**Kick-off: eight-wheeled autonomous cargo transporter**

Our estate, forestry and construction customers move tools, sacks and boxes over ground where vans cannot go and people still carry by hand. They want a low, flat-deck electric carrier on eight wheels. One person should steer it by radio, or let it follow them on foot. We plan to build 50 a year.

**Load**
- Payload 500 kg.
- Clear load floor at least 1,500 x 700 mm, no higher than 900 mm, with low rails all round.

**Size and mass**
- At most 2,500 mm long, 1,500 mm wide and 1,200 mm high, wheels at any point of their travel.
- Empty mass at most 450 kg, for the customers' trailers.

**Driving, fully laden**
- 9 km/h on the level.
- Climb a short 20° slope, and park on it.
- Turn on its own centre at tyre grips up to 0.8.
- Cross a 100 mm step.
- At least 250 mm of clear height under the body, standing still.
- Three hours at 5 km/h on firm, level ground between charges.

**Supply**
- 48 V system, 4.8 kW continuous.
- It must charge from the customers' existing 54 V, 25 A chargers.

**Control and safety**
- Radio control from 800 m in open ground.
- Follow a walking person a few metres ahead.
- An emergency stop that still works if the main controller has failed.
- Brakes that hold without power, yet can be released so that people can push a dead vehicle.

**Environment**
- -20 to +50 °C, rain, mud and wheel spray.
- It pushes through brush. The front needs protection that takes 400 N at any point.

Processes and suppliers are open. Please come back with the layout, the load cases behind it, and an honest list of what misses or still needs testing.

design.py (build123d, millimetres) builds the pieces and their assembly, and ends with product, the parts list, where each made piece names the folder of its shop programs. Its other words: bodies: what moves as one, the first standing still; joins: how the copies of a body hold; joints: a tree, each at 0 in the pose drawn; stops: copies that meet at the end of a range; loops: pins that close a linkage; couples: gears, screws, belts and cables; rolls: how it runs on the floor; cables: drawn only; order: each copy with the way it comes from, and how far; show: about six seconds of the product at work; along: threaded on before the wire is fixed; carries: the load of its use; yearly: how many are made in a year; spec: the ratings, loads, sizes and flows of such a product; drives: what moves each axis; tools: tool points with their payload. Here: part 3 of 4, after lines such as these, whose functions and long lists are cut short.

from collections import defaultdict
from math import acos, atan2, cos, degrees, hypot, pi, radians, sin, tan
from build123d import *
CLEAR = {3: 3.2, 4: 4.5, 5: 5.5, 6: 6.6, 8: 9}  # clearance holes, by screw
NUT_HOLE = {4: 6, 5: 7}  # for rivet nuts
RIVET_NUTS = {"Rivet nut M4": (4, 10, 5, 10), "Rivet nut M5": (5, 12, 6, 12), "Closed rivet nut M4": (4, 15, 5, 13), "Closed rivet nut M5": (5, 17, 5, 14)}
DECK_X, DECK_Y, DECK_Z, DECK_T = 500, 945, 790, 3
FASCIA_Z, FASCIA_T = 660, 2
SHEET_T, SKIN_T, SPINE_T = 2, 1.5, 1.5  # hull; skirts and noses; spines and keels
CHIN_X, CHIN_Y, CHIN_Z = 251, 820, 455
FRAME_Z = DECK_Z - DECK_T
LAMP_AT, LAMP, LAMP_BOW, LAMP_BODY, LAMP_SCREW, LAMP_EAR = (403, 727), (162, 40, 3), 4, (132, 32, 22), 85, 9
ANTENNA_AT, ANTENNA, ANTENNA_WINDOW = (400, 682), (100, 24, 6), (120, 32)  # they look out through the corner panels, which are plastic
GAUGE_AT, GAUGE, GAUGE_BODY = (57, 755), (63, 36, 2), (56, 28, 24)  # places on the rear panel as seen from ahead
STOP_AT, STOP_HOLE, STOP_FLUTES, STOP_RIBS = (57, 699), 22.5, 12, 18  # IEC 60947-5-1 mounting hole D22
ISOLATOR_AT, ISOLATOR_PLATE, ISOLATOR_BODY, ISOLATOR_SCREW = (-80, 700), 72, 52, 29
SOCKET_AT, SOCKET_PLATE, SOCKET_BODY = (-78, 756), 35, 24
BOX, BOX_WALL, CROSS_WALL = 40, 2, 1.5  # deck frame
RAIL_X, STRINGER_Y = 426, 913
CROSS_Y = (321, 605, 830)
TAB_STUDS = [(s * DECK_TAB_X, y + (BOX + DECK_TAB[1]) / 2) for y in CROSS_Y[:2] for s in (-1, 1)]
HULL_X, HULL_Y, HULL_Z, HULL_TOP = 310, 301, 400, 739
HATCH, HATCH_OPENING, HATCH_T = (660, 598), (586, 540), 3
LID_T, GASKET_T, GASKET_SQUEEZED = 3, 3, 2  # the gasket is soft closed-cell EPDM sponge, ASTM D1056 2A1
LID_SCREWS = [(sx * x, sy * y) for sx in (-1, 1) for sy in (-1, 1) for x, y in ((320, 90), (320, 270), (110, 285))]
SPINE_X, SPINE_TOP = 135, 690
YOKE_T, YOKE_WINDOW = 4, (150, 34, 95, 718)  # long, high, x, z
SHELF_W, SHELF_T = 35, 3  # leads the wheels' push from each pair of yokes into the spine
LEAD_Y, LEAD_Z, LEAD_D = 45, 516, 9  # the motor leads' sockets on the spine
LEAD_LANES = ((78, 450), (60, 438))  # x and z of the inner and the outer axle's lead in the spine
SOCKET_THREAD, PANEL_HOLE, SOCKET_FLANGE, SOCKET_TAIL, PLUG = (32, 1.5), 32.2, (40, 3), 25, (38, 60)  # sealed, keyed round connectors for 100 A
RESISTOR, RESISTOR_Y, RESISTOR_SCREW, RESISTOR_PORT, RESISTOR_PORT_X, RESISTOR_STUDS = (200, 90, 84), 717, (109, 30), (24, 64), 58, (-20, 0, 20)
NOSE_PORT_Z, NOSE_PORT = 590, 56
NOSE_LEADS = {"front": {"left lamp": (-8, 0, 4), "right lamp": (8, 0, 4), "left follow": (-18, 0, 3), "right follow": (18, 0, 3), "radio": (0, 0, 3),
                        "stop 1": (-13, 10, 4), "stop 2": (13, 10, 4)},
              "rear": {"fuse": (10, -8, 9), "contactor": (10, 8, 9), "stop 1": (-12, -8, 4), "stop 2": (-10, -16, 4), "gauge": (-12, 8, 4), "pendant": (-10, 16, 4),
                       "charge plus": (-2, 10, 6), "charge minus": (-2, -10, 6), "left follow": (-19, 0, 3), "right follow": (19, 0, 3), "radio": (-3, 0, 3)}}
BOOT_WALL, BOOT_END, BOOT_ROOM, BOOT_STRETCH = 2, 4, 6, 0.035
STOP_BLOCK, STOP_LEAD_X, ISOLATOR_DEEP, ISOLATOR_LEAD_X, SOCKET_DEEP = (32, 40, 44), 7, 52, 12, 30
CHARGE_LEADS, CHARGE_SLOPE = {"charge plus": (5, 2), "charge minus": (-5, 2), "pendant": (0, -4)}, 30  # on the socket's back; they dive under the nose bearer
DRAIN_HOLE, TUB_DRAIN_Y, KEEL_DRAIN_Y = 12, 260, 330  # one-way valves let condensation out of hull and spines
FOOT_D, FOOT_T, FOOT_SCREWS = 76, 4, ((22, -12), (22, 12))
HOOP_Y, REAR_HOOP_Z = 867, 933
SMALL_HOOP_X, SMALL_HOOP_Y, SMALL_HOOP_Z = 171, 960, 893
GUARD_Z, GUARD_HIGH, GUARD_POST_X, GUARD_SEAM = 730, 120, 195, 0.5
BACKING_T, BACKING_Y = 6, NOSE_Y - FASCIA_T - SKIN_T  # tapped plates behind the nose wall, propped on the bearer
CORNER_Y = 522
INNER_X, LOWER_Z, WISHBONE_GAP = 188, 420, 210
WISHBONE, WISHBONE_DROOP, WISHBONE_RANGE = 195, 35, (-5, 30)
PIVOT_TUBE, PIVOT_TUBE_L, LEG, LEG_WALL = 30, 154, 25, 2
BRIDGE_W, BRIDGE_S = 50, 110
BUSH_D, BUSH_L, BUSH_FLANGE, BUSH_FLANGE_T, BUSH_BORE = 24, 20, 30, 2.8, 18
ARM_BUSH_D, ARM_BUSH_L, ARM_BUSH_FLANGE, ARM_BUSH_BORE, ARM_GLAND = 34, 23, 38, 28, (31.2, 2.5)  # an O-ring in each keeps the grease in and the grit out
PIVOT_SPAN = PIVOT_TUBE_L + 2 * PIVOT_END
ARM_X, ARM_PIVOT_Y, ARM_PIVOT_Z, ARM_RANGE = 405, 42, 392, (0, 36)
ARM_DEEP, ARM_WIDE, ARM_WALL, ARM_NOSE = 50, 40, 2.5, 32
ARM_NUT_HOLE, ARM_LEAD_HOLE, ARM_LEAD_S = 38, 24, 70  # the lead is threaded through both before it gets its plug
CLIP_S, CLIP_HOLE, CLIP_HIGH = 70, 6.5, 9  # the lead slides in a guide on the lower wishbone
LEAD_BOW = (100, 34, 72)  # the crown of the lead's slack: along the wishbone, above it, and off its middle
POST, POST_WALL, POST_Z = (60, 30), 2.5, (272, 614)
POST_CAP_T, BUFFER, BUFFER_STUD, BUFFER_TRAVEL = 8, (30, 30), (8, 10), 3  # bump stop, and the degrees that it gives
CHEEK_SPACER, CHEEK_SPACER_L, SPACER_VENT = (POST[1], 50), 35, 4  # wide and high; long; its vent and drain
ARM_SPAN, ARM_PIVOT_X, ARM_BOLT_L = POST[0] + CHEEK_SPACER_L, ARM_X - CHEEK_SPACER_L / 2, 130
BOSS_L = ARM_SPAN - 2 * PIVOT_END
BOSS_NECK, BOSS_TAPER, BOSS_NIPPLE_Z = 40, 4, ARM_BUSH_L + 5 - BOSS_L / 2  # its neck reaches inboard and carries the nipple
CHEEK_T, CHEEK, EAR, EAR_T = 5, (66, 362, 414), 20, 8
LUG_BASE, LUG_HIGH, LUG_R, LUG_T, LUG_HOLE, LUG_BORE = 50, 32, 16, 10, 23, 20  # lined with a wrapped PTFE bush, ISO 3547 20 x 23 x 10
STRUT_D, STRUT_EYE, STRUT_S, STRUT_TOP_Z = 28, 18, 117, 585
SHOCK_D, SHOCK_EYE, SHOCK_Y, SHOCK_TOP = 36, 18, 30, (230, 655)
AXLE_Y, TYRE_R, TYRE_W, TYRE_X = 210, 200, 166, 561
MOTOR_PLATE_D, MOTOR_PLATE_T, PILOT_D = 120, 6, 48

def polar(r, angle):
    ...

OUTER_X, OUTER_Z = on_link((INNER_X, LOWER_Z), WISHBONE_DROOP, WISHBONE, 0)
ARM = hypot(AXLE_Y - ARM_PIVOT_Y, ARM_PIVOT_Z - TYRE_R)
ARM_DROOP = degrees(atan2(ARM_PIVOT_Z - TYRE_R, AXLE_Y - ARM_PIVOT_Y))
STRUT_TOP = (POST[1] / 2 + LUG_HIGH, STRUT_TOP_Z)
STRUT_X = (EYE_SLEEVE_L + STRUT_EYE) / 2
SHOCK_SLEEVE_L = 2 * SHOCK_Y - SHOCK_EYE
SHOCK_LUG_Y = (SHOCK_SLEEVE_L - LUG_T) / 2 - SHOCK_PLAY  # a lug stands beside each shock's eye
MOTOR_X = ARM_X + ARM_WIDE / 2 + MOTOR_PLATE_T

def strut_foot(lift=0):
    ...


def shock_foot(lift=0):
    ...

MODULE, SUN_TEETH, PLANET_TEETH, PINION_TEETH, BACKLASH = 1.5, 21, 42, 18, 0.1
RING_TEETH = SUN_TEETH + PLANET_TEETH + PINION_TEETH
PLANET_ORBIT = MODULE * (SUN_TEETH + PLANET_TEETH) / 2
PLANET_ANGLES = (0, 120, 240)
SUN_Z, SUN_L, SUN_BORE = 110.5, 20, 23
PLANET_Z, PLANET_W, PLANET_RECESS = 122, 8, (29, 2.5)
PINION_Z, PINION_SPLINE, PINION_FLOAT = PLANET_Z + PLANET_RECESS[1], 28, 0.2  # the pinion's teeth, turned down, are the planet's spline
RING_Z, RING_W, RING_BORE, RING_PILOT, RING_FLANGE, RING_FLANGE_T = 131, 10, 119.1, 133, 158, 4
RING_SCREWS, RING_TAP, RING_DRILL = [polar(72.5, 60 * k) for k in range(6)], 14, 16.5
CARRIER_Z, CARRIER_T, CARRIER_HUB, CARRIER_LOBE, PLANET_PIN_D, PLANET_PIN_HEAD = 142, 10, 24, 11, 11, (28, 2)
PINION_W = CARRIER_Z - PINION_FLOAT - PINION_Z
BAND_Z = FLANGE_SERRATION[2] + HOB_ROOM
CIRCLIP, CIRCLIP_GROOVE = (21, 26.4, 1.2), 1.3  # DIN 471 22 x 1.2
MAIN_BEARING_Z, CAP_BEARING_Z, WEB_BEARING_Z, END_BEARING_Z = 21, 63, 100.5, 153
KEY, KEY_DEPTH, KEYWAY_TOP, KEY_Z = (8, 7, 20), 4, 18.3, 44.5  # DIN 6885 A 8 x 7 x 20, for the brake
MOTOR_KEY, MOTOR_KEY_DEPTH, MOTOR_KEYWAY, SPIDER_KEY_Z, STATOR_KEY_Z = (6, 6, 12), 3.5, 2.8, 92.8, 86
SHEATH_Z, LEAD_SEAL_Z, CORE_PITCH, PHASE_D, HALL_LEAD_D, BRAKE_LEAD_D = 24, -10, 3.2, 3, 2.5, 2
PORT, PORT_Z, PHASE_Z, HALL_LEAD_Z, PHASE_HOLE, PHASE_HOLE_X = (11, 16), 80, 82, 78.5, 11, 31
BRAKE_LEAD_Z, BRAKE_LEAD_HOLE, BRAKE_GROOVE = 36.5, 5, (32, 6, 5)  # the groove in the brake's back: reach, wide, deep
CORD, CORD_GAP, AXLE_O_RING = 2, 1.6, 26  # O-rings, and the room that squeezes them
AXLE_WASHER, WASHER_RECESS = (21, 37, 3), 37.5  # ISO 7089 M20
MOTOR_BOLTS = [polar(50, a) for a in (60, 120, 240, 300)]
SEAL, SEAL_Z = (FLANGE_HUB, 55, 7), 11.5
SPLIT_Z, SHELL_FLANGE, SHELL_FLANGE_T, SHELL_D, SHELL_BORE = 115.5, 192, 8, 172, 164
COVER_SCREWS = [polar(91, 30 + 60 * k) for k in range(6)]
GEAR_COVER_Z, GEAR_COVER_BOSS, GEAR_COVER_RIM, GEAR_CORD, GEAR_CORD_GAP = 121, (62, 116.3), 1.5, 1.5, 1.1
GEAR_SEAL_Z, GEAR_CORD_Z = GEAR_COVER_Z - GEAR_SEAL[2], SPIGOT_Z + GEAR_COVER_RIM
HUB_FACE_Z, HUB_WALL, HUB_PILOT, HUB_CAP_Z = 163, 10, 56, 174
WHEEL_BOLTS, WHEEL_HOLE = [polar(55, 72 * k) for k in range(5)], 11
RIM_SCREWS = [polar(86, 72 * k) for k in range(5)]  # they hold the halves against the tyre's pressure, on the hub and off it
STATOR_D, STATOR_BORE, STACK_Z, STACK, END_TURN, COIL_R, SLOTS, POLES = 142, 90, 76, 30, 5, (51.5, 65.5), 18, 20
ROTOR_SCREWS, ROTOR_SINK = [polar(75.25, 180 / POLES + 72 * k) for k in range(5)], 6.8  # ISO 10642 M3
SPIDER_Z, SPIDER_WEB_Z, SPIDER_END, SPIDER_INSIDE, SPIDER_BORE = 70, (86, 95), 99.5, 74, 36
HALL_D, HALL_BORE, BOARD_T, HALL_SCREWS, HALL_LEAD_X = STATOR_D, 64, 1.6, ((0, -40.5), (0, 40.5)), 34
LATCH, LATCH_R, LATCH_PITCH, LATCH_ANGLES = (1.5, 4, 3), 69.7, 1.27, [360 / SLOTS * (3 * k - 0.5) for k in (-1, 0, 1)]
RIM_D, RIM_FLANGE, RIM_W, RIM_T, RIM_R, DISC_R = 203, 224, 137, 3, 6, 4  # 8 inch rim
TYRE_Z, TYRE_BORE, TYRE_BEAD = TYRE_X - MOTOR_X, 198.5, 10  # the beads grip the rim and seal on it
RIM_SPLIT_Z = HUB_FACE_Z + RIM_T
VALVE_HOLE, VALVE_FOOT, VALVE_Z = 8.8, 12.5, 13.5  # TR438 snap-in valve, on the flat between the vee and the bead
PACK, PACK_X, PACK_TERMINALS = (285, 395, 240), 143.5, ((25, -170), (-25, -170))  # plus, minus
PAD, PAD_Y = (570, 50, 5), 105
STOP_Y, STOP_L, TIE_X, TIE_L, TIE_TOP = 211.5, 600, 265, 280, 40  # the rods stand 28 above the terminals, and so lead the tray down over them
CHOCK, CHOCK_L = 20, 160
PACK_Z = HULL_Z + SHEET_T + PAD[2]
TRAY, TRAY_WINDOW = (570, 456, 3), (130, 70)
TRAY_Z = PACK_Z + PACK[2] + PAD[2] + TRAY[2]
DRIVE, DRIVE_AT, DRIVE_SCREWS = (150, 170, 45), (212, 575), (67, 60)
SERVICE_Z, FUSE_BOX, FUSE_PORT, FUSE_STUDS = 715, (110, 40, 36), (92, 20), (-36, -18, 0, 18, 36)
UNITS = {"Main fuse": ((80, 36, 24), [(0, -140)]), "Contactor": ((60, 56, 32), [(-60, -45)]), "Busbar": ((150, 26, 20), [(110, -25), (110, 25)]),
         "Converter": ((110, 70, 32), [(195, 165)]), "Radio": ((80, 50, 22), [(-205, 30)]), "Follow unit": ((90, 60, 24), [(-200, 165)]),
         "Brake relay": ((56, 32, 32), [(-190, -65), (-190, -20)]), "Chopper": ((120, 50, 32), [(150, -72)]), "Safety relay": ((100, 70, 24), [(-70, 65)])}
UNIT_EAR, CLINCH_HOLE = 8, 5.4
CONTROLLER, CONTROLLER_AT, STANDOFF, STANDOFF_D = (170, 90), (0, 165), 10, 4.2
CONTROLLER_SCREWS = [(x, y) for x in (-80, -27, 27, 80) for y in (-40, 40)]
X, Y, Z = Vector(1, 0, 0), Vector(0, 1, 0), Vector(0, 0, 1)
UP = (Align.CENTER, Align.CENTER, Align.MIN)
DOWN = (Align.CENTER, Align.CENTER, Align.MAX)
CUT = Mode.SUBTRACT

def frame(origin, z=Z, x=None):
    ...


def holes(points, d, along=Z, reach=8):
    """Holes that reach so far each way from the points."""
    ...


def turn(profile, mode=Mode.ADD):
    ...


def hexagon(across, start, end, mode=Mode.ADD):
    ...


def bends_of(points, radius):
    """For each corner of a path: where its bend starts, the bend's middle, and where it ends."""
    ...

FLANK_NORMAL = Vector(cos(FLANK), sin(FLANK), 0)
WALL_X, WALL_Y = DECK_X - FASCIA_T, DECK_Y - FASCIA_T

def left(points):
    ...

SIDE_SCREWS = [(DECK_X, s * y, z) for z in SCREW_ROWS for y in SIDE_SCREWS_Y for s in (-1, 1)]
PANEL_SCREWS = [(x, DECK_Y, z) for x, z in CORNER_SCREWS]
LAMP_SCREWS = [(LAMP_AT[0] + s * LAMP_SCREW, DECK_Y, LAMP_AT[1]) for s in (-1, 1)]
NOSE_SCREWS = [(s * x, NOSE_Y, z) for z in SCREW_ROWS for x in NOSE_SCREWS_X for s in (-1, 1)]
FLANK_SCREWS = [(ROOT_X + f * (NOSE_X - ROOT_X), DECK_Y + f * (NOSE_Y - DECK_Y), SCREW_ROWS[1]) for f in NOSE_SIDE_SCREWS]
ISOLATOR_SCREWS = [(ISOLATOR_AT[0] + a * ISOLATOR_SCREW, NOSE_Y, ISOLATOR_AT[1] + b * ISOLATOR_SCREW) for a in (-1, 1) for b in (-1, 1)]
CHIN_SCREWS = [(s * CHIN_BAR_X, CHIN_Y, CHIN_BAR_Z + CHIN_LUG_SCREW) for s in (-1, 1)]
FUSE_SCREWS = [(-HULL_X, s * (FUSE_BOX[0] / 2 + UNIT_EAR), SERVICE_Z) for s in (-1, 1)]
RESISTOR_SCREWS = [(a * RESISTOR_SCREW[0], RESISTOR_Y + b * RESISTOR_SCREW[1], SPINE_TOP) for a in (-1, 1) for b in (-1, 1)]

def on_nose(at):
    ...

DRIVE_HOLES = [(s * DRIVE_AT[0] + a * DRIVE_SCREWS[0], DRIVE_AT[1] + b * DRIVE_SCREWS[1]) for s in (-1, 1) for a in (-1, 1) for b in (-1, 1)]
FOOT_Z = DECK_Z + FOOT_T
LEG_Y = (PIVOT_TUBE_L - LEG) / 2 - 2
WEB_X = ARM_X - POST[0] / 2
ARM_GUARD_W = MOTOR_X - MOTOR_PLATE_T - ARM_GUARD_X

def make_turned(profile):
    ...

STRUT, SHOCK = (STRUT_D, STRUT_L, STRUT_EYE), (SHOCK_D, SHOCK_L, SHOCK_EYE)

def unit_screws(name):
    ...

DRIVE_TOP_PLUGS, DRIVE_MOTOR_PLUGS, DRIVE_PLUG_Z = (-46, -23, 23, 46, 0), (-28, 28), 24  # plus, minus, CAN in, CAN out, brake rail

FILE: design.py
def make_lead_clip():
    """It opens at its stem and is wrapped round the lead, which runs along x; the stem's halves then snap into the wishbone together."""
    r = CLIP_HOLE / 2 - 0.1
    with BuildPart() as p:
        turn([(0, -LEG_WALL - 5), (2, -LEG_WALL - 5), (r + 0.5, -LEG_WALL - 0.1), (r, -LEG_WALL - 0.1), (r, 0), (7, 0), (7, 3), (0, 3)])
        Box(10, 3.6, LEG_WALL + 5, align=DOWN, mode=CUT)
        with Locations(frame((0, 0, CLIP_HIGH), X)):
            Cylinder(LEAD_D / 2 + 2.5, 10)
        holes([(0, 0, CLIP_HIGH)], LEAD_D + 1.5, X)
        Box(16, 0.5, CLIP_HIGH, align=UP, mode=CUT)
    return p.part


def make_headlamp():
    x, y = LAMP[0] / 2, LAMP[1] / 2
    with BuildPart() as p:
        with BuildSketch():
            with BuildLine():
                for s in (-1, 1):
                    ThreePointArc((s * x, s * y), (0, s * (y + LAMP_BOW)), (-s * x, s * y))
                    Line((s * x, -y), (s * x, y))
            make_face()
            SlotCenterToCenter(2 * LAMP_SCREW, LAMP_EAR)
        extrude(amount=LAMP[2])
        with BuildSketch():
            RectangleRounded(*LAMP_BODY[:2], 3)
        extrude(amount=-LAMP_BODY[2])
        holes([(s * LAMP_SCREW, 0) for s in (-1, 1)], CLEAR[4])
    return p.part


def barbs(half):
    """Two snap arms' catches behind the fascia, with a lead-in."""
    for s in (-1, 1):
        with BuildSketch(Plane.XZ) as catch:
            Polygon((s * (half - 1), -FASCIA_T - 0.1), (s * (half + 0.65), -FASCIA_T - 0.1), (s * (half - 1), -FASCIA_T - 6), align=None)
        extrude(catch.sketch, amount=3, both=True)


def make_gauge():
    with BuildPart() as p:
        with BuildSketch():
            RectangleRounded(*GAUGE[:2], 2)
        extrude(amount=GAUGE[2])
        with BuildSketch():
            RectangleRounded(*GAUGE_BODY[:2], 1)
        extrude(amount=-GAUGE_BODY[2])
        barbs(GAUGE_BODY[0] / 2)
    return p.part


def make_charge_socket():
    with BuildPart() as p:
        with BuildSketch():
            RectangleRounded(SOCKET_PLATE, SOCKET_PLATE, 2)
        extrude(amount=2)
        turn([(0, -SOCKET_DEEP), (SOCKET_BODY / 2, -SOCKET_DEEP), (SOCKET_BODY / 2, 6, 1.5), (0, 6)])
        barbs(SOCKET_BODY / 2)
    return p.part


def make_stop_button():
    with BuildPart() as p:
        turn([(0, -16), (11, -16), (11, 0), (17, 0), (17, 8, 0.5), (15, 8), (15, 12, 1), (9, 12), (9, -4), (0, -4)])
        with PolarLocations(17, STOP_RIBS):
            Cylinder(1.4, 8, align=UP, mode=CUT)
    return p.part


def make_stop_head():
    with BuildPart() as p:
        turn([(0, 0), (8.9, 0), (8.9, 16), (19.5, 16, 1), (19.5, 22, 1), (17, 22), (16.5, 29, 2), (0, 30)])
        with Locations((0, 0, 19)), PolarLocations(20.5, STOP_FLUTES):
            Cylinder(2.8, 6, mode=CUT)
    return p.part


def make_stop_contacts():
    with BuildPart() as p:
        Box(*STOP_BLOCK, align=DOWN)
        Cylinder(11, 14, align=DOWN, mode=CUT)
    return p.part


def make_boot(size, grip, leads, slope=0):
    """It is pulled over the back of its part, which lies at z = 0; size: that part's diameter, or its sides; leads: x, y and diameter of each."""
    with BuildPart() as p:
        for grow, deep, mode in ((BOOT_WALL, BOOT_ROOM + BOOT_END, Mode.ADD), (-BOOT_STRETCH * max(size) / 2, BOOT_ROOM, CUT)):
            with BuildSketch(Plane.XY.offset(-deep)):
                if len(size) == 1:
                    Circle(size[0] / 2 + grow)
                else:
                    RectangleRounded(size[0] + 2 * grow, size[1] + 2 * grow, max(grow, 0.5))
            extrude(amount=deep + grip, mode=mode)
        out, middle = Vector(0, -tan(radians(slope)), -1), BOOT_ROOM + BOOT_END / 2
        for x, y, d in leads:
            holes([Vector(x, y) + out * middle], d, out, BOOT_END + 1)
    return p.part


def make_stop_boot():
    return make_boot(STOP_BLOCK[:2], STOP_BLOCK[2], [(s * STOP_LEAD_X, 0, NOSE_LEADS["rear"]["stop 1"][2]) for s in (-1, 1)])


def make_isolator_boot():
    return make_boot([ISOLATOR_BODY], 25, [(s * ISOLATOR_LEAD_X, 0, NOSE_LEADS["rear"]["fuse"][2]) for s in (-1, 1)])


def make_socket_boot():
    return make_boot([SOCKET_BODY], 16, [(*at, NOSE_LEADS["rear"][lead][2]) for lead, at in CHARGE_LEADS.items()], CHARGE_SLOPE)


def make_isolator():
    with BuildPart() as p:
        with BuildSketch():
            RectangleRounded(ISOLATOR_PLATE, ISOLATOR_PLATE, 6)
        extrude(amount=4)
        turn([(0, -ISOLATOR_DEEP), (ISOLATOR_BODY / 2, -ISOLATOR_DEEP), (ISOLATOR_BODY / 2, 4), (32, 4), (32, 8, 3), (0, 8)])
        with GridLocations(2 * ISOLATOR_SCREW, 2 * ISOLATOR_SCREW, 2, 2):
            Hole(CLEAR[4] / 2)
        with Locations((0, 0, 8)):
            Hole(4, 20)
    return p.part


def make_isolator_knob():
    with BuildPart() as p:
        turn([(0, -11), (3.95, -11), (3.95, 8.2), (25, 8.2), (25, 20, 3), (0, 20)])
        with BuildSketch(Plane.XY.offset(18)):
            SlotOverall(46, 15, rotation=90)
        extrude(amount=18)
        chamfer(p.edges().group_by(Axis.Z)[-1], 2)
    return p.part


# ================================================================ fasteners: all that have no lock nut go in with threadlocker
def make_hex_bolt(d, length):
    across, high = {6: (10, 4), 8: (13, 5.3), 10: (16, 6.4), 12: (18, 7.5)}[d]
    with BuildPart() as p:
        hexagon(across, 0, high)
        Cylinder(d / 2, length, align=DOWN)
    return p.part


def make_socket_screw(d, length, head):
    brim = min(0.95 * d, 5.25)
    key, top, outline = {
        "cap": (0.8 * d, d, [(0.75 * d + 0.5, 0), (0.75 * d + 0.5, d, 0.3)]),
        "button": (0.6 * d, 0.55 * d, [(brim, 0), (brim, 0.1 * d), (0.75 * d, 0.36 * d), (0.4 * d, 0.55 * d)]),
        "sunk": (0.6 * d, 0, [(1.12 * d, 0)])}[head]
    with BuildPart() as p:
        turn([(0, -length), (d / 2, -length), (d / 2, -0.62 * d * (head == "sunk")), *outline, (0, top)])
        hexagon(key, top - 0.35 * d, top, CUT)
    return p.part


def make_nut(d, across, high, collar=0):
    with BuildPart() as p:
        hexagon(across, 0, high)
        if collar:
            Cylinder(across * 0.46, collar, align=UP)
        Hole(d / 2)
    return p.part


def make_washer(bore, outside, thick):
    return make_turned([(bore / 2, 0), (outside / 2, 0), (outside / 2, thick), (bore / 2, thick)])


def make_rod(d, length):
    return make_turned([(0, -length), (d / 2, -length), (d / 2, 0), (0, 0)])


def make_stud(d, length):
    """Self-clinching; its head, which sinks flush into the sheet, is left off."""
    return make_turned([(0, 0), (d / 2, 0), (d / 2, length, 0.6), (0, length)])


def make_rivet_nut(name):
    """Set flush; its thin head and the bulge behind the sheet are left off."""
    d, long, start, end = RIVET_NUTS[name]
    floor = [(0, -long), (0, -end)] * (end < long)
    return make_turned([(NUT_HOLE[d] / 2, -long), *floor, (d / 2, -end), (d / 2, -start), (d / 2 + 0.3, -start), (d / 2 + 0.3, 0), (NUT_HOLE[d] / 2, 0)])


def make_clinch_nut():
    return make_turned([(2, -0.9), (CLINCH_HOLE / 2, -0.9), (CLINCH_HOLE / 2, 0), (3.95, 0), (3.95, 2), (2, 2)])


# ================================================================ where everything goes, and in which order
PLACES, BODIES = defaultdict(list), defaultdict(list, frame=[])
JOINS, JOINTS, STOPS, LOOPS, COUPLES, DRIVES, WHEELS, CABLES, ORDER, GROUPS = [], [], [], [], [], [], [], [], [], []
TOWER_LUGS = {}
FRONT, REAR = Location(), Rot(0, 0, 180)
ENDS = {"front": FRONT, "rear": REAR}


def put(piece, at, body="frame"):
    PLACES[piece].append(at)
    BODIES[body].append(f"{piece}-{len(PLACES[piece])}")
    return BODIES[body][-1]


def point(at, p=(0, 0, 0)):
    return [round(v, 4) for v in (at * Pos(Vector(p))).position]


def way(at, v):
    return [round(c, 6) for c in (at * Pos(Vector(v))).position - at.position]


def join(kind, one, *others):
    JOINS.extend([one, other, kind] for other in others)


def step(names, *moves, at=FRONT):
    """The moves lead from the copies' place outward, in the axes of at."""
    entry = {"put": [names] if isinstance(names, str) else list(names)}
    if len(moves) == 1:
        entry.update({"from": way(at, Vector(moves[0]).normalized()), "travel": round(Vector(moves[0]).length, 1)})
    elif moves:
        entry["path"] = [way(at, move) for move in moves]
    return [entry]


def group(name, steps, *moves, at=FRONT):
    """A sub-assembly that is built aside and then brought in."""
    GROUPS.append(name)
    name = f"{name} {GROUPS.count(name)}"
    return [{"group": name, "steps": steps}] + step("@" + name, *moves, at=at)


def hinge(name, on, moves, at, p, axis, **more):
    JOINTS.append({"name": name, "type": "hinge", "on": on, "moves": moves, "at": point(at, p), "axis": way(at, axis), **more})


def screws(piece, at, points, out, body="frame", lift=0, travel=40):
    """Screws whose heads bear at the points, lifted by what they clamp."""
    return step([put(piece, at * frame(Vector(p) + Vector(out) * lift, out), body) for p in points], Vector(out) * travel, at=at)


def bolted(bolt, nut, at, grip, length, body, *away):
    """A bolt with its head toward +z of at, and a lock nut."""
    return (step(put(bolt, at * Pos(0, 0, grip / 2), body), Z * (length + 2), *away, at=at)
            + step(put(nut, at * frame((0, 0, -grip / 2), -Z), body), -Z * (length - grip + 4), *away, at=at))


def cable(d, corners, finish="black rubber"):
    """corners: (body, point), or a point of the frame; each is rounded to three diameters."""
    corners = [c if isinstance(c[0], str) else ("frame", c) for c in corners]
    points = [Vector(p) for _, p in corners]
    ways = [list((b - a).normalized()) for a, b in zip(points, points[1:])]
    through = [[corners[0][0], list(points[0]), ways[0]]]
    for k, (start, _, end) in enumerate(bends_of(points, 3.2 * d)):
        through += [[corners[k + 1][0], list(start), ways[k]], [corners[k + 1][0], list(end), ways[k + 1]]]
    CABLES.append({"d": d, "finish": finish, "through": through + [[corners[-1][0], list(points[-1]), ways[-1]]]})


def lay_chassis():
    """One MIG-welded piece of steelwork. Before it is coated, its outside seams are dressed and its free edges brushed round by hand, to EDGE_BREAK."""
    tub = put("Tub", FRONT)
    stops = [put("Battery stop", frame((0, s * STOP_Y, HULL_Z + SHEET_T + LEG / 2), X, Y)) for s in (-1, 1)]
    bulkheads = {name: put("Bulkhead", end * frame((0, HULL_Y, 0), -Y, X)) for name, end in ENDS.items()}
    ring = put("Hatch ring", Pos(0, 0, HULL_TOP))
    stops += [put("Battery chock", frame((s * (HULL_X - SHEET_T - 1 - CHOCK / 2), 0, HULL_Z + SHEET_T + CHOCK / 2), Y)) for s in (-1, 1)]
    join("weld", tub, *stops, *bulkheads.values(), ring)
    join("weld", ring, *bulkheads.values())
    steps = step(tub) + step(stops, Z * 400) + [s for name, end in ENDS.items() for s in step(bulkheads[name], Y * 50, at=end)] + step(ring, Z * 60)
    crosses, ends = [], {}
    for name, end in ENDS.items():
        roof, keel = put("Spine roof", end), put("Keel", end)
        walls = [put("Spine wall", end * Pos(s * (SPINE_X - SPINE_T / 2), 0, 0)) for s in (1, -1)]
        stations = [end * frame((0, CORNER_Y + s * (PIVOT_SPAN + YOKE_T) / 2, 0), -Y, X) for s in (-1, 1)]
        yokes = [put("Yoke", at) for at in stations]
        ribs = [put("Keel rib", at * Pos(0, HULL_Z + SPINE_T, 0)) for at in stations]
        join("weld", keel, *ribs)
        for plate in walls:
            join("weld", plate, keel, roof, *ribs, *yokes)
        join("weld", bulkheads[name], keel, roof, *walls)
        sub = step(keel) + step(ribs, Z * 30) + step(walls, Z * 320) + step(roof, Z * 30) + step(yokes, Z * 320)
        for s in (-1, 1):
            seat = end * frame((s * SHOCK_TOP[0], CORNER_Y, SHOCK_TOP[1] + LUG_HIGH), -Y, -X)
            tower, lugs = put("Shock tower", seat * Pos(0, -LEG / 2, 0)), [put("Lug", seat * Pos(0, 0, side * SHOCK_LUG_Y)) for side in (1, -1)]
            join("weld", tower, *lugs, *yokes)
            TOWER_LUGS[name, s if name == "front" else -s] = lugs
            shelves = [put("Yoke shelf", end * Pos(s * (SPINE_X + SHELF_W / 2), CORNER_Y, z)) for z in (LOWER_Z, LOWER_Z + WISHBONE_GAP)]
            for shelf in shelves:
                join("weld", shelf, walls[s < 0], *yokes)
            sub += step(shelves, X * s * 130, at=end) + group("tower", step(tower) + step(lugs, -Z * 50), X * s * 80, at=end)
        back, chin, skirt, nose = (put(piece, end) for piece in ("Nose back", "Chin", "Nose skirt", "Nose wall"))
        members = [put("Cross member", end * frame((0, y, FRAME_Z - BOX / 2), X, Y)) for y in CROSS_Y]
        bearer = put("Nose bearer", end * frame((0, SMALL_HOOP_Y, FRAME_Z - BOX / 2), X, Y))
        join("weld", back, keel, roof, *walls)
        for pair in ((back, chin), (chin, skirt), (skirt, nose), (nose, bearer), (members[0], bulkheads[name]), (members[1], yokes[1]), (members[2], back)):
            join("weld", *pair)
        tabs = [put("Deck tab", end * Pos(x, y, FRAME_Z)) for x, y in TAB_STUDS]
        join("weld", members[0], *tabs[:2])
        join("weld", members[1], *tabs[2:])
        steps += group("spine", sub, Y * 60, at=end) + step(back, Y * 60, at=end) + step(members, Z * 60) + step(tabs, Z * 30)
        steps += step(chin, (0, 80, -80), at=end) + step(skirt, Y * 160, at=end) + step(nose, Y * 140, at=end) + step(bearer, Z * 60)
        for s in (-1, 1) * (name == "front"):
            backing, gusset = put("Guard backing", frame((s * GUARD_POST_X, BACKING_Y, GUARD_Z), -Y, X)), put("Guard gusset", Pos(s * GUARD_POST_X, 0, 0))
            join("weld", backing, nose, gusset)
            join("weld", gusset, bearer)
            steps += group("backing", step(backing) + step(gusset, -Y * 30), Z * 100)
        crosses += members
        ends[name] = (nose, skirt)
    sides = {}
    for s, side in ((1, FRONT), (-1, REAR)):
        stringer, skirt = put("Stringer", side * frame((RAIL_X, 0, FRAME_Z - BOX / 2), -Y, X)), put("Side skirt", side)
        join("weld", stringer, *crosses, skirt)
        steps += step(stringer, X * 60, at=side) + step(skirt, X * 80, at=side)
        sides[s] = (stringer, skirt)
    for name, end in ENDS.items():
        for hand, s in (("right", 1), ("left", -1)):
            corner = put(f"Corner skirt {hand}", end)
            join("weld", corner, *sides[s if name == "front" else -s], *ends[name])
            steps += step(corner, (s * 80, 80, 0), at=end)
    return steps


def foot_places(end, side):
    """The feet of the large and the small hoop."""
    return [end * frame((side * x, y, FOOT_Z), Z, out) for x, y, out in ((RAIL_X, HOOP_Y, Y), (SMALL_HOOP_X, SMALL_HOOP_Y, X * side))]

def lay_rivet_nuts():
    """Set in the coated chassis; under is what will lie between them and the screws' places."""
    steps = []

    def set_in(sheet, nut, at, points, out, under=0, travel=40):
        steps.extend(screws(nut, at, points, out, lift=-under, travel=travel))
        join("crimp", sheet, *steps[-1]["put"])

    for k, (name, end) in enumerate(ENDS.items(), 1):
        front = name == "front"
        set_in(f"Side skirt-{k}", "Rivet nut M4", end, SIDE_SCREWS, X, FASCIA_T)
        set_in(f"Nose wall-{k}", "Rivet nut M4", end, NOSE_SCREWS + ISOLATOR_SCREWS * (not front), Y, FASCIA_T)
        for s, hand, sided in ((1, "right", list), (-1, "left", left)):
            set_in(f"Nose wall-{k}", "Rivet nut M4", end, sided(FLANK_SCREWS), sided([FLANK_NORMAL])[0], FASCIA_T)
            set_in(f"Corner skirt {hand}-{k}", "Rivet nut M4", end, sided(PANEL_SCREWS + LAMP_SCREWS * front), Y, FASCIA_T, 120)
            for tube, place in zip((f"Stringer-{1 if (s > 0) == front else 2}", f"Nose bearer-{k}"), foot_places(end, s)):
                set_in(tube, "Rivet nut M5", place, FOOT_SCREWS, Z, FOOT_T + DECK_T)
        set_in(f"Bulkhead-{k}", "Closed rivet nut M4", end * frame((0, HULL_Y - SHEET_T, 0), -Y, X), DRIVE_HOLES, Z, travel=100)
        set_in(f"Spine roof-{k}", "Closed rivet nut M4", end, RESISTOR_SCREWS, Z, travel=140)
        set_in(f"Battery stop-{k}", "Rivet nut M5", end, [(s * TIE_X, -STOP_Y, HULL_Z + SHEET_T + LEG) for s in (-1, 1)], Z, travel=400)
    set_in("Tub-1", "Closed rivet nut M4", FRONT, FUSE_SCREWS, -X, travel=240)
    set_in("Nose back-1", "Rivet nut M5", FRONT, CHIN_SCREWS, -Y)
    set_in("Hatch ring-1", "Closed rivet nut M5", Pos(0, 0, HULL_TOP + HATCH_T), LID_SCREWS, Z, travel=70)
    return steps


def place_of(copy):
    piece, k = copy.rsplit("-", 1)
    return PLACES[piece][int(k) - 1]


def bushed(barrel, d, length, bush, sleeve, body, sleeve_body, nipple_z=0):
    """Two bronze bushes pressed into a barrel, the steel sleeve that they turn on, and the nipple that feeds the room between them."""
    at, steps, seals = place_of(barrel), [], []
    for s in (-1, 1):
        seat = at * frame((0, 0, s * length / 2), -Z * s)
        pressed = put(bush, seat, body)
        join("press", barrel, pressed)
        steps += step(pressed, Z * s * 30, at=at)
        if bush == "Arm bush":
            seals += step(put("Pivot O-ring", seat * Pos(0, 0, ARM_GLAND[1] - BUSH_FLANGE_T - CORD / 2), body), Z * s * 20, at=at)
    return steps + step(put(sleeve, at, sleeve_body), Z * (length + 10), at=at) + seals + screws("Grease nipple", at, [(0, d / 2, nipple_z)], Y, body, travel=20)


def shimmed(at, span, body):
    """The shims of a pivot along z of at."""
    return [put("Pivot shim", at * frame((0, 0, s * span / 2), -Z * s), body) for s in (-1, 1)]


def lined(lug, body):
    """The bush that is pressed into a coated lug."""
    bush = put("Eye bush", place_of(lug) * Pos(0, LUG_HIGH, -LUG_T / 2), body)
    join("press", lug, bush)
    return bush


def lay_wishbone(at, body, upright, lower):
    """at: on the inner pivot, x along the wishbone, z along the pivot, y above it."""
    barrels = [put("Pivot barrel", at * Pos(x, 0, 0) * Rot(0, 0, WISHBONE_DROOP), body) for x in (0, WISHBONE)]
    legs = [put("Wishbone leg", at * frame((0, 0, s * LEG_Y), X, Z if lower else -Z), body) for s in (-1, 1)]
    steps, fittings = step(barrels[0]) + step(legs, X * 30, at=at), []
    if lower:
        cross, lugs = put("Wishbone bridge", at * Pos(BRIDGE_S, 0, 0), body), [put("Lug", at * Pos(BRIDGE_S, LEG / 2, s * SHOCK_LUG_Y), body) for s in (-1, 1)]
        join("weld", cross, *legs, *lugs)
        steps += step(cross, Y * 40, at=at) + step(lugs, Y * 30, at=at)
        fittings = [entry for s, lug in zip((-1, 1), lugs) for entry in step(lined(lug, body), Z * s * 80, at=at)]
    steps += step(barrels[1], X * 30, at=at)
    for barrel, holder in zip(barrels, ("frame", upright)):
        join("weld", barrel, *legs)
        steps += bushed(barrel, PIVOT_TUBE, PIVOT_TUBE_L, "Bush", "Long sleeve", body, holder)
    return steps + fittings


def lay_struts(kind, name, foot, top, axis, on, under):
    """A pair of air springs, bolted together through sleeves that turn in the lugs of the bodies on and under."""
    (_, lengths, eye), offset, sleeve = {"Strut": (STRUT, STRUT_X, "Eye sleeve"), "Shock": (SHOCK, SHOCK_Y, "Shock sleeve")}[kind]
    at, barrels, plungers = frame(foot, Vector(top) - Vector(foot), axis), f"{name} barrels", f"{name} plungers"
    units = [[put(f"{kind} {part}", at * Rot(0, 0, a) * Pos(offset, 0, 0), body) for part, body in (("barrel", barrels), ("plunger", plungers))] for a in (0, 180)]
    hinge(f"{name} foot", on, barrels, at, (0, 0, 0), X)
    JOINTS.append({"name": f"{name} stroke", "type": "slide", "on": barrels, "moves": plungers, "at": point(at), "axis": way(at, Z),
                   "range": [lengths[2] - lengths[1], lengths[0] - lengths[1]], "holds_by": units[0]})
    STOPS.extend({"joint": f"{name} stroke", "at": value, "between": units[0]} for value in JOINTS[-1]["range"])
    LOOPS.append({"between": [plungers, under], "at": list(top), "axis": way(at, X)})
    eyes = [(frame(foot, axis, Z.cross(Vector(axis))), barrels), (frame(top, axis, Z.cross(Vector(axis))), plungers)]
    return at, units, [put(sleeve, *e) for e in eyes], eyes, 2 * offset + eye


def bearing(name, at, inner_body, outer_body):
    return [put(f"Bearing {name} inner", at, inner_body), put(f"Bearing {name} outer", at, outer_body)]


def lay_motor(name, at, arm, forward):
    """A geared hub motor: the rotor's sun drives stepped planets on a fixed carrier, and their pinions turn the ring in the shell."""
    wheel, rotor, z = f"{name} wheel", f"{name} rotor", lambda height: at * Pos(0, 0, height)
    inward, outward = lambda names, far=200: step(names, -Z * far, at=at), lambda names, far=120: step(names, Z * far, at=at)
    axle, spider, magnets = put("Axle", at, arm), put("Spider", at * Rot(0, 0, 180), arm), put("Magnet ring", at, rotor)
    stator = [put("Stator core", z(STACK_Z), arm), put("Stator winding", z(STACK_Z + STACK / 2), arm)]
    keys = [put("Motor key", at * frame((MOTOR_KEY_DEPTH - d / 2, 0, height), -X, Z), arm) for d, height in ((SPIDER_BORE, SPIDER_KEY_Z), (STATOR_BORE, STATOR_KEY_Z))]
    join("press", axle, keys[0], spider)
    join("press", spider, keys[1], stator[0])
    steps = step(axle) + step(keys[0], -X * 20, at=at) + outward(spider) + step(keys[1], -X * 20, at=at) + outward([*stator, magnets])
    board_at = at * frame((0, 0, SPIDER_Z), -Z, X)
    board, latches = put("Hall board", board_at, arm), [put("Hall latch", at * Rot(0, 0, angle) * Pos(LATCH_R, 0, STACK_Z), arm) for angle in LATCH_ANGLES]
    join("glue", stator[0], *latches)
    join("solder", board, *latches)
    steps += inward(latches, 100) + inward(board, 100) + screws("Board screw", board_at, HALL_SCREWS, Z, arm, BOARD_T, 100)

    web_at = at * Rot(0, 0, 180)
    cap, web, sun, race = put("Rotor cap", at, rotor), put("Rotor web", web_at, rotor), put("Sun", web_at * Pos(0, 0, SUN_Z), rotor), put("Seal ring", at, rotor)
    cap_bearing, web_bearing = bearing("6807", z(CAP_BEARING_Z), arm, rotor), bearing("6905", z(WEB_BEARING_Z), arm, rotor)
    join("glue", sun, web)  # the sun's teeth are its spline, set in retaining compound
    join("press", web, race)
    steps += group("rotor cap", step(cap) + outward(cap_bearing, 20), -Z * 100, at=at) + screws("Rotor screw", z(CAP_BEARING_Z), ROTOR_SCREWS, -Z, rotor, travel=100)
    steps += group("rotor web", step(web) + inward(web_bearing, 20) + outward(race, 20) + outward(sun, 30), Z * 70, at=at)
    steps += screws("Rotor screw", web_at * Pos(0, 0, SPLIT_Z), ROTOR_SCREWS, Z, rotor, travel=70)

    key, brake = put("Key", at * frame((15 - KEY_DEPTH, 0, KEY_Z), X, Z), arm), [put("Brake body", at, arm), put("Brake disc", at, rotor)]
    join("press", axle, key)
    steps += step(key, X * 20, at=at) + inward(brake, 90)

    cover, main = put("Hub cover", at, wheel), bearing("6006", z(MAIN_BEARING_Z), arm, wheel)
    gear_cover, gear_seal = put("Gear cover", at, wheel), put("Gear seal", z(GEAR_SEAL_Z), wheel)
    join("press", gear_cover, gear_seal)
    steps += group("cover", step(cover) + outward(main, 110) + outward(put("O-ring", z(SPLIT_Z + CORD_GAP / 2), wheel), 20), -Z * 140, at=at)
    steps += group("gear cover", step(gear_cover) + outward(gear_seal, 20) + outward(put("Gear O-ring", z(GEAR_CORD_Z + GEAR_CORD_GAP / 2), wheel), 20), Z * 60, at=at)

    ring, carrier, circlip = put("Ring gear", z(RING_Z), wheel), put("Carrier", z(CARRIER_Z), arm), put("Circlip", z(CARRIER_Z - CIRCLIP[2]), arm)
    join("glue", carrier, axle)  # retaining compound takes up the serration's play
    join("snap", circlip, axle)
    hinge(wheel, arm, wheel, at, (0, 0, TYRE_Z), Z * forward)
    hinge(rotor, arm, rotor, at, (0, 0, STACK_Z), Z * forward)
    sub = step(carrier)
    for k, angle in enumerate(PLANET_ANGLES):
        body, centre = f"{name} planet {k + 1}", at * Rot(0, 0, angle) * Pos(PLANET_ORBIT, 0, 0)
        pin, cage = put("Planet pin", centre * Pos(0, 0, CARRIER_Z), arm), put("Needle cage", centre * Pos(0, 0, PINION_Z + PINION_W / 2), body)
        planet, pinion = put("Planet", centre * Pos(0, 0, PLANET_Z), body), put("Planet pinion", centre * Pos(0, 0, PINION_Z), body)
        join("press", pin, carrier)
        join("glue", planet, pinion)
        hinge(body, arm, body, centre, (0, 0, PINION_Z), Z * forward)
        COUPLES.append({"follows": body, "drive": wheel, "ratio": RING_TEETH / PINION_TEETH, "between": [pinion, ring]})
        sub += group("planet", step(pinion) + inward(planet, 20) + outward(cage, 20) + inward(pin, 32), -Z * 20, at=at)
    COUPLES.append({"follows": rotor, "drive": body, "ratio": -PLANET_TEETH / SUN_TEETH, "between": [sun, planet]})
    steps += outward(circlip, 40) + group("carrier", sub, Z * 50, at=at) + outward(put("Bearing shim", z(CARRIER_Z + CARRIER_T), arm), 20)

    shell, seal, end = put("Hub shell", at, wheel), put("Lip seal", z(SEAL_Z), wheel), bearing("6203", z(END_BEARING_Z), arm, wheel)
    for rings, housing in ((cap_bearing, cap), (web_bearing, web), (main, cover), (end, shell)):
        join("press", rings[1], housing)  # into the warmed housing, with retaining compound
    join("press", axle, cap_bearing[0], main[0])  # a tube bears on these inner rings
    join("glue", axle, web_bearing[0], end[0])  # these slide on by hand, in retaining compound, so the shell can be rocked until its ring is felt to mesh
    join("press", cover, seal)
    studs = [put("Wheel stud", at * Pos(x, y, HUB_FACE_Z - HUB_WALL), wheel) for x, y in WHEEL_BOLTS]
    join("press", shell, *studs)  # with sealant under their heads
    sub = step(shell) + inward(end, 60) + inward(studs, 90) + inward(ring, 40) + screws("Ring screw", z(RING_Z), RING_SCREWS, -Z, wheel, travel=50)
    steps += group("shell", sub, Z * 70, at=at) + screws("Cover screw", z(SPLIT_Z + SHELL_FLANGE_T), COVER_SCREWS, Z, wheel, travel=90)
    steps += outward(put("Hub plug", z(HUB_CAP_Z), wheel), 30)
    flange, cord, bung = put("Axle flange", at, arm), put("Axle O-ring", z(BAND_Z - CORD / 2), arm), put("Lead seal", z(LEAD_SEAL_Z), arm)
    join("press", axle, flange, bung)  # the band behind the serration centres the flange
    steps += inward(cord, 50) + inward(seal, 50) + inward(flange, 50)
    steps += inward(put("Axle washer", z(-AXLE_WASHER[2]), arm), 30) + inward(put("Axle nut", z(-13), arm), 30) + inward(bung, 30)
    DRIVES.append({"joint": wheel, "by": [stator[0], magnets], "rated": 80, "peak": 270, "speed": 800, "brake": True})  # 9.5 and 32 N m x 9 x 0.94

    on_arm = lambda *points: [(arm, point(at, p)) for p in points]
    terminal_z = STACK_Z + STACK + END_TURN / 2
    for k, colour in zip((-1, 0, 1), ("blue", "green", "yellow")):
        y = k * CORE_PITCH
        cable(PHASE_D, on_arm((0, y, SHEATH_Z), (0, y, PHASE_Z), (PHASE_HOLE_X, y, PHASE_Z), (PHASE_HOLE_X, y, terminal_z), (*polar(COIL_R[0], k * 360 / SLOTS), terminal_z)), f"{colour} rubber")
    cable(HALL_LEAD_D, on_arm((CORE_PITCH, 0, SHEATH_Z), (CORE_PITCH, 0, HALL_LEAD_Z), (HALL_LEAD_X, 0, HALL_LEAD_Z), (HALL_LEAD_X, 0, SPIDER_Z)), "grey rubber")
    cable(BRAKE_LEAD_D, on_arm((-CORE_PITCH, 0, SHEATH_Z), (-CORE_PITCH, 0, BRAKE_LEAD_Z), (-BRAKE_GROOVE[0], 0, BRAKE_LEAD_Z)), "grey rubber")

    split_at = z(RIM_SPLIT_Z)
    outer, valve = put("Outer rim", split_at, wheel), put("Valve", split_at * frame((-RIM_D / 2, 0, VALVE_Z), X), wheel)
    inner, tyre = put("Inner rim", split_at * Rot(180, 0, 0), wheel), put("Tyre", z(TYRE_Z), wheel)
    join("press", valve, outer)
    join("press", tyre, inner, outer)
    WHEELS.append([wheel, tyre])
    sub = step(inner) + outward(tyre, 200) + outward(put("Rim O-ring", split_at, wheel), 60) + group("outer rim", step(outer) + step(valve, -X * 30, at=at), Z * 80, at=at)
    sub += screws("Rim screw", split_at, RIM_SCREWS, Z, wheel, RIM_T, 80) + screws("Rim nut", split_at, RIM_SCREWS, -Z, wheel, RIM_T, 140)
    return steps, group("wheel", sub, Z * 150, at=at) + screws("Wheel nut", split_at, WHEEL_BOLTS, Z, wheel, RIM_T, 80)


def lay_corner(end, side):
    """Wishbones, upright, two swing arms and their motors. Returns the steps for the suspension, and those for the wheels."""
    sy, sx = 1 if end == "front" else -1, 1 if side == "right" else -1
    name, at = f"{end} {side}", Pos(0, sy * CORNER_Y, 0) * (FRONT if sx > 0 else REAR)
    lower, upper, upright = (f"{name} {link}" for link in ("lower wishbone", "upper wishbone", "upright"))
    along, heads, below = Vector(cos(radians(WISHBONE_DROOP)), 0, -sin(radians(WISHBONE_DROOP))), Y * sx * sy, -Z * 700
    hinge(lower, "frame", lower, at, (INNER_X, 0, LOWER_Z), -Y, range=list(WISHBONE_RANGE), holds_by="load")
    hinge(upright, lower, upright, at, (OUTER_X, 0, OUTER_Z), -Y)
    hinge(upper, "frame", upper, at, (INNER_X, 0, LOWER_Z + WISHBONE_GAP), -Y)
    LOOPS.append({"between": [upper, upright], "at": point(at, (OUTER_X, 0, OUTER_Z + WISHBONE_GAP)), "axis": way(at, Y)})

    def pivot(x, z, body):
        bolt, length, cheek = ("Wishbone bolt", 190, YOKE_T) if body == "frame" else ("Upright bolt", 200, EAR_T)
        place = at * frame((x, 0, z), heads, Z)
        return step(shimmed(place, PIVOT_SPAN, body), below) + bolted(bolt, "Lock nut M12", place, PIVOT_SPAN + 2 * cheek, length, body, -X * 700)

    def eye_bolt(bolt, length, eye, grip, *away):
        return bolted(bolt, "Lock nut M10", eye[0], grip, length, eye[1], *[Vector(way(eye[0].inverse() * at, move)) for move in away])

    foot, top = (point(at, (x, 0, z)) for x, z in (shock_foot(), SHOCK_TOP))
    shock_at, shocks, sleeves, eyes, grip = lay_struts("Shock", f"{name} shock", foot, top, way(at, heads), lower, "frame")
    steps = [entry for s, lug in zip((1, -1), TOWER_LUGS[end, sx]) for entry in step(lined(lug, "frame"), way(place_of(lug), Z * s * 20), below)]
    steps += step(sleeves[1], heads * (SHOCK_SLEEVE_L + 2), below, at=at)
    steps += group("upper wishbone", lay_wishbone(at * frame((INNER_X, 0, LOWER_Z + WISHBONE_GAP), -Y, along), upper, upright, False), below)
    steps += pivot(INNER_X, LOWER_Z + WISHBONE_GAP, "frame")
    steps += [s for unit in shocks for s in step(unit, -Z * 400, at=shock_at)] + eye_bolt("Shock bolt", 90, eyes[1], grip, X * 200, below)
    lower_at = at * frame((INNER_X, 0, LOWER_Z), -Y, along)
    steps += group("lower wishbone", lay_wishbone(lower_at, lower, upright, True) + step(sleeves[0], Y * (SHOCK_SLEEVE_L + 2), Z * 100, at=at), -Z * 200)
    steps += pivot(INNER_X, LOWER_Z, "frame") + eye_bolt("Shock bolt", 90, eyes[0], grip)

    post = put("Post", at * Pos(ARM_X, 0, 0), upright)
    cheeks = [put("Cheek", at * frame((ARM_PIVOT_X + s * ARM_SPAN / 2, 0, 0), X * s, Y * s), upright) for s in (-1, 1)]
    spacer = put("Cheek spacer", at * frame((WEB_X, 0, (CHEEK[1] + CHEEK[2]) / 2), -X, -Y), upright)
    lugs = [put("Lug", at * frame((ARM_X, s * POST[1] / 2, STRUT_TOP_Z), X, -Z * s), upright) for s in (-1, 1)]
    cap, buffer = (put(piece, at * Pos(ARM_X, 0, POST_Z[1] + z), upright) for piece, z in (("Post cap", 0), ("Buffer", POST_CAP_T)))
    join("weld", post, cap, spacer, cheeks[1], *lugs)
    join("weld", spacer, cheeks[0])
    STOPS.append({"joint": lower, "at": WISHBONE_RANGE[1], "between": [buffer, f"Stringer-{1 if sx > 0 else 2}"]})
    leg = step(post) + step(cheeks[1], X * 30, at=at)
    for s, lug in zip((-1, 1), lugs):
        leg += step(lug, Y * s * 30, at=at)
    for z in (OUTER_Z, OUTER_Z + WISHBONE_GAP):
        web = put("Clevis web", at * frame((WEB_X, 0, z), -X, -Y), upright)
        ears = [put("Clevis ear", at * frame((OUTER_X, s * (PIVOT_SPAN + EAR_T) / 2, z), Y, X), upright) for s in (-1, 1)]
        join("weld", web, post, *ears)
        leg += step(web, -X * 30, at=at) + step(ears, -X * 40, at=at)
        if z == OUTER_Z:
            gusset = put("Clevis gusset", at * Pos(WEB_X, 0, z), upright)
            join("weld", gusset, web, post)
            leg += step(gusset, X * 80, at=at)
    leg += step(spacer, -X * 30, at=at) + step(cheeks[0], -X * 30, at=at)
    leg += step(cap, Z * 30) + step(buffer, Z * 30) + step([lined(lug, upright) for lug in lugs], X * 60, at=at)
    sockets, motors, wheels = [], [], []
    for s in (-1, 1):
        outer = s * sx * sy > 0
        label = f"{side} {(1 if outer else 2) if sy > 0 else (4 if outer else 3)}"
        arm, slope = f"{label} arm", Vector(0, s * cos(radians(ARM_DROOP)), -sin(radians(ARM_DROOP)))
        arm_at = at * frame((ARM_X, s * ARM_PIVOT_Y, ARM_PIVOT_Z), X * s, slope)  # x along the arm, y above it
        boss_at = at * frame((ARM_PIVOT_X, s * ARM_PIVOT_Y, ARM_PIVOT_Z), X, slope * s)  # z outboard, y above the arm
        motor_at = at * frame((MOTOR_X, s * AXLE_Y, TYRE_R), X, slope)
        hinge(arm, upright, arm, arm_at, (0, 0, 0), Z, range=list(ARM_RANGE), holds_by="load")
        tube, boss = put("Arm tube", arm_at * frame((0, 0, 0), X, Z * s), arm), put("Arm boss", boss_at, arm)
        lug, plate = put("Arm lug", arm_at * Pos(STRUT_S, ARM_DEEP / 2, 0), arm), put("Motor plate", motor_at, arm)
        piece, wide = ("Arm guard", ARM_GUARD_W) if outer else ("Arm end", ARM_WIDE)
        guard = put(piece, motor_at * Pos(0, 0, -MOTOR_PLATE_T - wide / 2), arm)
        join("weld", tube, boss, lug, plate, guard)
        sub = step(tube) + step(boss, -X * 40, at=arm_at) + step(lug, Y * 30, at=arm_at) + step(guard, X * 110, at=arm_at) + step(plate, Z * 30, at=motor_at)
        sub += bushed(boss, BOSS_NECK, BOSS_L, "Arm bush", "Short sleeve", arm, upright, BOSS_NIPPLE_Z) + step(lined(lug, arm), X * 60, at=at)
        leg += group("swing arm", sub, Y * s * 120, at=at) + step(shimmed(boss_at, ARM_SPAN, upright), Y * s * 150, at=at)
        leg += bolted("Arm bolt", "Lock nut M12", at * frame((ARM_PIVOT_X, s * ARM_PIVOT_Y, ARM_PIVOT_Z), -X), ARM_SPAN + 2 * CHEEK_T, ARM_BOLT_L, upright)
        foot, top = (point(at, (ARM_X, s * y, z)) for y, z in (strut_foot(), STRUT_TOP))
        strut_at, struts, sleeves, eyes, grip = lay_struts("Strut", f"{label} strut", foot, top, way(at, -X), arm, upright)
        leg += step(sleeves, X * 60, at=at) + [entry for unit in struts for entry in step(unit, Y * s * 150, at=at)]
        leg += [entry for eye in eyes for entry in eye_bolt("Strut bolt", 60, eye, grip)]

        motor, wheel = lay_motor(label, motor_at, arm, -sx)
        bolts = [put("Motor bolt", motor_at * frame((x, y, -MOTOR_PLATE_T), -Z), arm) for x, y in MOTOR_BOLTS]
        motors += group("motor", motor, Z * 60, at=motor_at) + step(bolts, -X * 100, -Z * 300, at=at)
        wheels += wheel

        # The lead leaves the arm's inboard side, swings in a bow to its guide on the wishbone, and plugs into the spine. The bow takes up both axes' travel.
        exit_at, socket_at = arm_at * frame((ARM_LEAD_S, 0, -s * ARM_WIDE / 2), -Z * s), at * frame((SPINE_X, s * LEAD_Y, LEAD_Z), X)
        grommet, socket, plug = put("Lead grommet", exit_at, arm), put("Lead socket", socket_at), put("Lead plug", socket_at)
        clip = put("Lead clip", lower_at * frame((CLIP_S, LEG / 2, -s * LEG_Y), Y, X), lower)
        join("snap", grommet, tube)
        join("snap", clip, [copy for copy in BODIES[lower] if copy.startswith("Wishbone leg")][s < 0])
        nut = put("Socket nut", socket_at * frame((0, 0, -SPINE_T), -Z))
        sockets += step(socket, X * 65, below, at=at) + step(nut, way(at, -X * 60), Y * -sy * CORNER_Y, Z * 400)
        motors += step(grommet, -X * 20, Y * s * 200, at=at) + step(plug, X * 42, Y * s * 120, below, at=at) + step(clip, along.cross(Y) * 15, Y * s * 120, below, at=at)
        on_wishbone = lambda length, above=LEG / 2 + CLIP_HIGH, y=LEG_Y: (lower, point(lower_at, (length, above, -s * y)))
        lane, low = LEAD_LANES[outer]
        inlet = (sx * (DRIVE_AT[0] + DRIVE_MOTOR_PLUGS[outer]), sy * (HULL_Y - SHEET_T - DRIVE_PLUG_Z))
        cable(LEAD_D, [(arm, point(motor_at, (0, 0, SHEATH_Z))), (arm, point(motor_at, (0, 0, -39))), (arm, point(arm_at, (ARM - 70, 0, -s * 13))),
                       (arm, point(arm_at, (ARM_LEAD_S + 45, 0, s * 11))), (arm, point(exit_at, (0, 0, -31))), (arm, point(exit_at, (0, 0, 18))),
                       on_wishbone(*LEAD_BOW), on_wishbone(CLIP_S + 14), on_wishbone(CLIP_S - 13), point(socket_at, (0, 0, PLUG[1] + 30)), point(socket_at, (0, 0, PLUG[1]))])
        cable(LEAD_D, [point(socket_at, (0, 0, -SOCKET_TAIL)), point(at, (lane, s * LEAD_Y, LEAD_Z)), (sx * lane, inlet[1], low), (*inlet, low), (*inlet, DRIVE_AT[1] - DRIVE[1] / 2 - 10)])
    steps += group("leg", leg, X * (CHEEK_SPACER_L + 5), below, at=at)
    steps += pivot(OUTER_X, OUTER_Z + WISHBONE_GAP, upright) + pivot(OUTER_X, OUTER_Z, upright)
    return sockets + steps + motors, wheels

def lay_hull():
    """Drives, batteries, the tray of electronics and the lid."""
    steps = []
    for name, end in ENDS.items():
        inner = end * frame((0, HULL_Y - SHEET_T, 0), -Y, X)
        sy, k = (1, 1) if name == "front" else (-1, 2)
        port = put(f"{name.capitalize()} nose grommet", frame((0, sy * (CHIN_Y + SKIN_T), NOSE_PORT_Z), Y * sy, -X * sy))  # y up; the front one's leads are symmetrical
        join("snap", port, f"Nose back-{k}")
        drains = [put("Drain valve", end * frame((0, y, HULL_Z), -Z)) for y in (TUB_DRAIN_Y, KEEL_DRAIN_Y)]
        join("snap", drains[0], "Tub-1")
        join("snap", drains[1], f"Keel-{k}")
        steps += step(port, Y * 60, Z * 260, at=end) + step(drains, -Z * 30)
        for s in (-1, 1):
            steps += step(put("Motor drive", inner * Pos(s * DRIVE_AT[0], DRIVE_AT[1], 0)), Z * 60, Y * 350, at=inner)
        steps += screws("Screw M4x16", inner, DRIVE_HOLES, Z, lift=4, travel=100)
        steps += step(put("Brake resistor", end * Pos(0, RESISTOR_Y, SPINE_TOP)), Z * 120) + screws("Screw M4x12", end, RESISTOR_SCREWS, Z, lift=3, travel=120)
    steps += step(put("Branch fuses", frame((-HULL_X, 0, SERVICE_Z), -X, Y)), -X * 20, -Z * 400) + screws("Screw M4x12", FRONT, FUSE_SCREWS, -X, lift=3, travel=240)
    vent_at = frame((HULL_X, 0, SERVICE_Z), X, Y)
    steps += step(put("Vent", vent_at), X * 20, -Z * 400) + step(put("Vent nut", vent_at * frame((0, 0, -SHEET_T), -Z)), -X * 60, Z * 120)
    pads = [[put("Battery pad", Pos(0, s * PAD_Y, z)) for s in (-1, 1)] for z in (PACK_Z - PAD[2], PACK_Z + PACK[2])]
    packs = [put("Battery", Pos(s * PACK_X, 0, PACK_Z)) for s in (-1, 1)]
    ties = [(sx * TIE_X, sy * STOP_Y) for sx in (-1, 1) for sy in (-1, 1)]
    tray_at = Pos(0, 0, TRAY_Z)
    tray = put("Tray", tray_at)
    join("glue", "Tub-1", *pads[0])
    join("glue", tray, *pads[1])
    steps += step(pads[0], Z * 420) + step(packs, Z * 420) + step([put("Tie rod", Pos(x, y, TRAY_Z + TIE_TOP)) for x, y in ties], Z * 400)
    board_at = tray_at * Pos(*CONTROLLER_AT, STANDOFF - TRAY[2])
    standoffs = [put("Standoff", board_at * Pos(x, y, -STANDOFF)) for x, y in CONTROLLER_SCREWS]
    nuts = [put("Clinch nut", tray_at * frame((x, y, -TRAY[2]), -Z)) for name in UNITS for pair in unit_screws(name) for x, y in pair]
    join("press", tray, *standoffs, *nuts)
    sub = step(tray) + step(standoffs + nuts, -Z * 30) + step(pads[1], -Z * 30)
    sub += step(put("Controller board", board_at), Z * 30) + screws("Board screw", board_at, CONTROLLER_SCREWS, Z, lift=BOARD_T)
    for name, (_, places) in UNITS.items():
        sub += step([put(name, tray_at * Pos(x, y, 0)) for x, y in places], Z * 60) + screws("Screw M4x8", tray_at, sum(unit_screws(name), []), Z, lift=3, travel=60)
    steps += group("tray", sub, Z * 200) + step([put("Lock nut M5", Pos(x, y, TRAY_Z)) for x, y in ties], Z * 160)
    lid_z = HULL_TOP + HATCH_T + GASKET_SQUEEZED
    lid, rib = put("Lid", Pos(0, 0, lid_z)), put("Lid rib", frame((0, 0, FRAME_Z - BOX / 2), X, Y))
    join("weld", lid, rib)  # TIG, stitched
    steps += step(put("Lid gasket", Pos(0, 0, lid_z - (GASKET_SQUEEZED + GASKET_T) / 2)), Z * 80)
    steps += step([put("Lid spacer", Pos(x, y, lid_z - GASKET_SQUEEZED)) for x, y in LID_SCREWS], Z * 80) + group("lid", step(lid) + step(rib, Z * 30), Z * 80)
    return steps + screws("Screw M5x16", Pos(0, 0, lid_z + LID_T), LID_SCREWS, Z, travel=70)


def lay_skin():
    """Fascias, lamps and the rear panel's switches."""
    steps = []
    flipped = frame((0, 2 * DECK_Y - FASCIA_T, 0), Z, -X)
    for name, end in ENDS.items():
        steps += step(put(f"{name.capitalize()} fascia", end), Y * 120, at=end) + screws("Screw M4x12", end, NOSE_SCREWS, Y)
        steps += screws("Screw M4x12", end, FLANK_SCREWS, FLANK_NORMAL) + screws("Screw M4x12", end, left(FLANK_SCREWS), left([FLANK_NORMAL])[0])
        for s, place in ((1, FRONT), (-1, flipped)):
            cover = put("Lamp panel" if name == "front" else "Rear panel", end * place)
            antenna = put("Antenna", end * frame((s * ANTENNA_AT[0], WALL_Y, ANTENNA_AT[1]), Y, X))
            join("glue", antenna, cover)
            steps += group("corner panel", step(cover) + step(antenna, -Y * 20, at=end), Y * 120, at=end)
            steps += screws("Screw M4x12", end, [(s * x, y, z) for x, y, z in PANEL_SCREWS], Y, travel=120)
        steps += step(put("Side fascia", end), X * 40, at=end) + screws("Screw M4x12", end, SIDE_SCREWS, X)
    steps += step([put("Headlamp", frame((s * LAMP_AT[0], DECK_Y, LAMP_AT[1]), Y, X)) for s in (-1, 1)], Y * 140)
    steps += screws("Screw M4x16", FRONT, LAMP_SCREWS + left(LAMP_SCREWS), Y, lift=LAMP[2], travel=120)
    panel = lambda at: REAR * frame(on_nose(at), Y, -X)
    snapped = [put("Battery gauge", panel(GAUGE_AT)), put("Charge socket", panel(SOCKET_AT))]
    join("snap", "Rear fascia-1", *snapped)
    isolator = [put("Isolator", panel(ISOLATOR_AT)), put("Isolator knob", panel(ISOLATOR_AT), "isolator knob")]
    hinge("isolator", "frame", "isolator knob", panel(ISOLATOR_AT), (0, 0, 0), Z, range=[0, 90], holds_by=isolator)  # from on to off
    button = [put("Stop button", panel(STOP_AT)), put("Stop head", panel(STOP_AT), "stop head")]
    JOINTS.append({"name": "stop button", "type": "slide", "on": "frame", "moves": "stop head", "at": point(panel(STOP_AT)), "axis": [0, 1, 0], "range": [0, 4], "holds_by": button})
    contacts = put("Stop contacts", panel(STOP_AT) * Pos(0, 0, -FASCIA_T - SKIN_T))
    steps += step(contacts, Y * 6, Z * 140) + step(button, -Y * 60) + step(snapped, -Y * 60) + step(isolator, -Y * 80)
    for piece, part, at, deep, off in (("Socket boot", snapped[1], SOCKET_AT, SOCKET_DEEP, 17), ("Isolator boot", isolator[0], ISOLATOR_AT, ISOLATOR_DEEP, 85),
                                       ("Stop boot", contacts, STOP_AT, FASCIA_T + SKIN_T + STOP_BLOCK[2], 105)):
        boot = put(piece, panel(at) * Pos(0, 0, -deep))
        join("press", boot, part)
        steps += step(boot, Y * off, Z * 140)
    return steps + screws("Screw M4x16", REAR, ISOLATOR_SCREWS, Y, lift=4, travel=60)
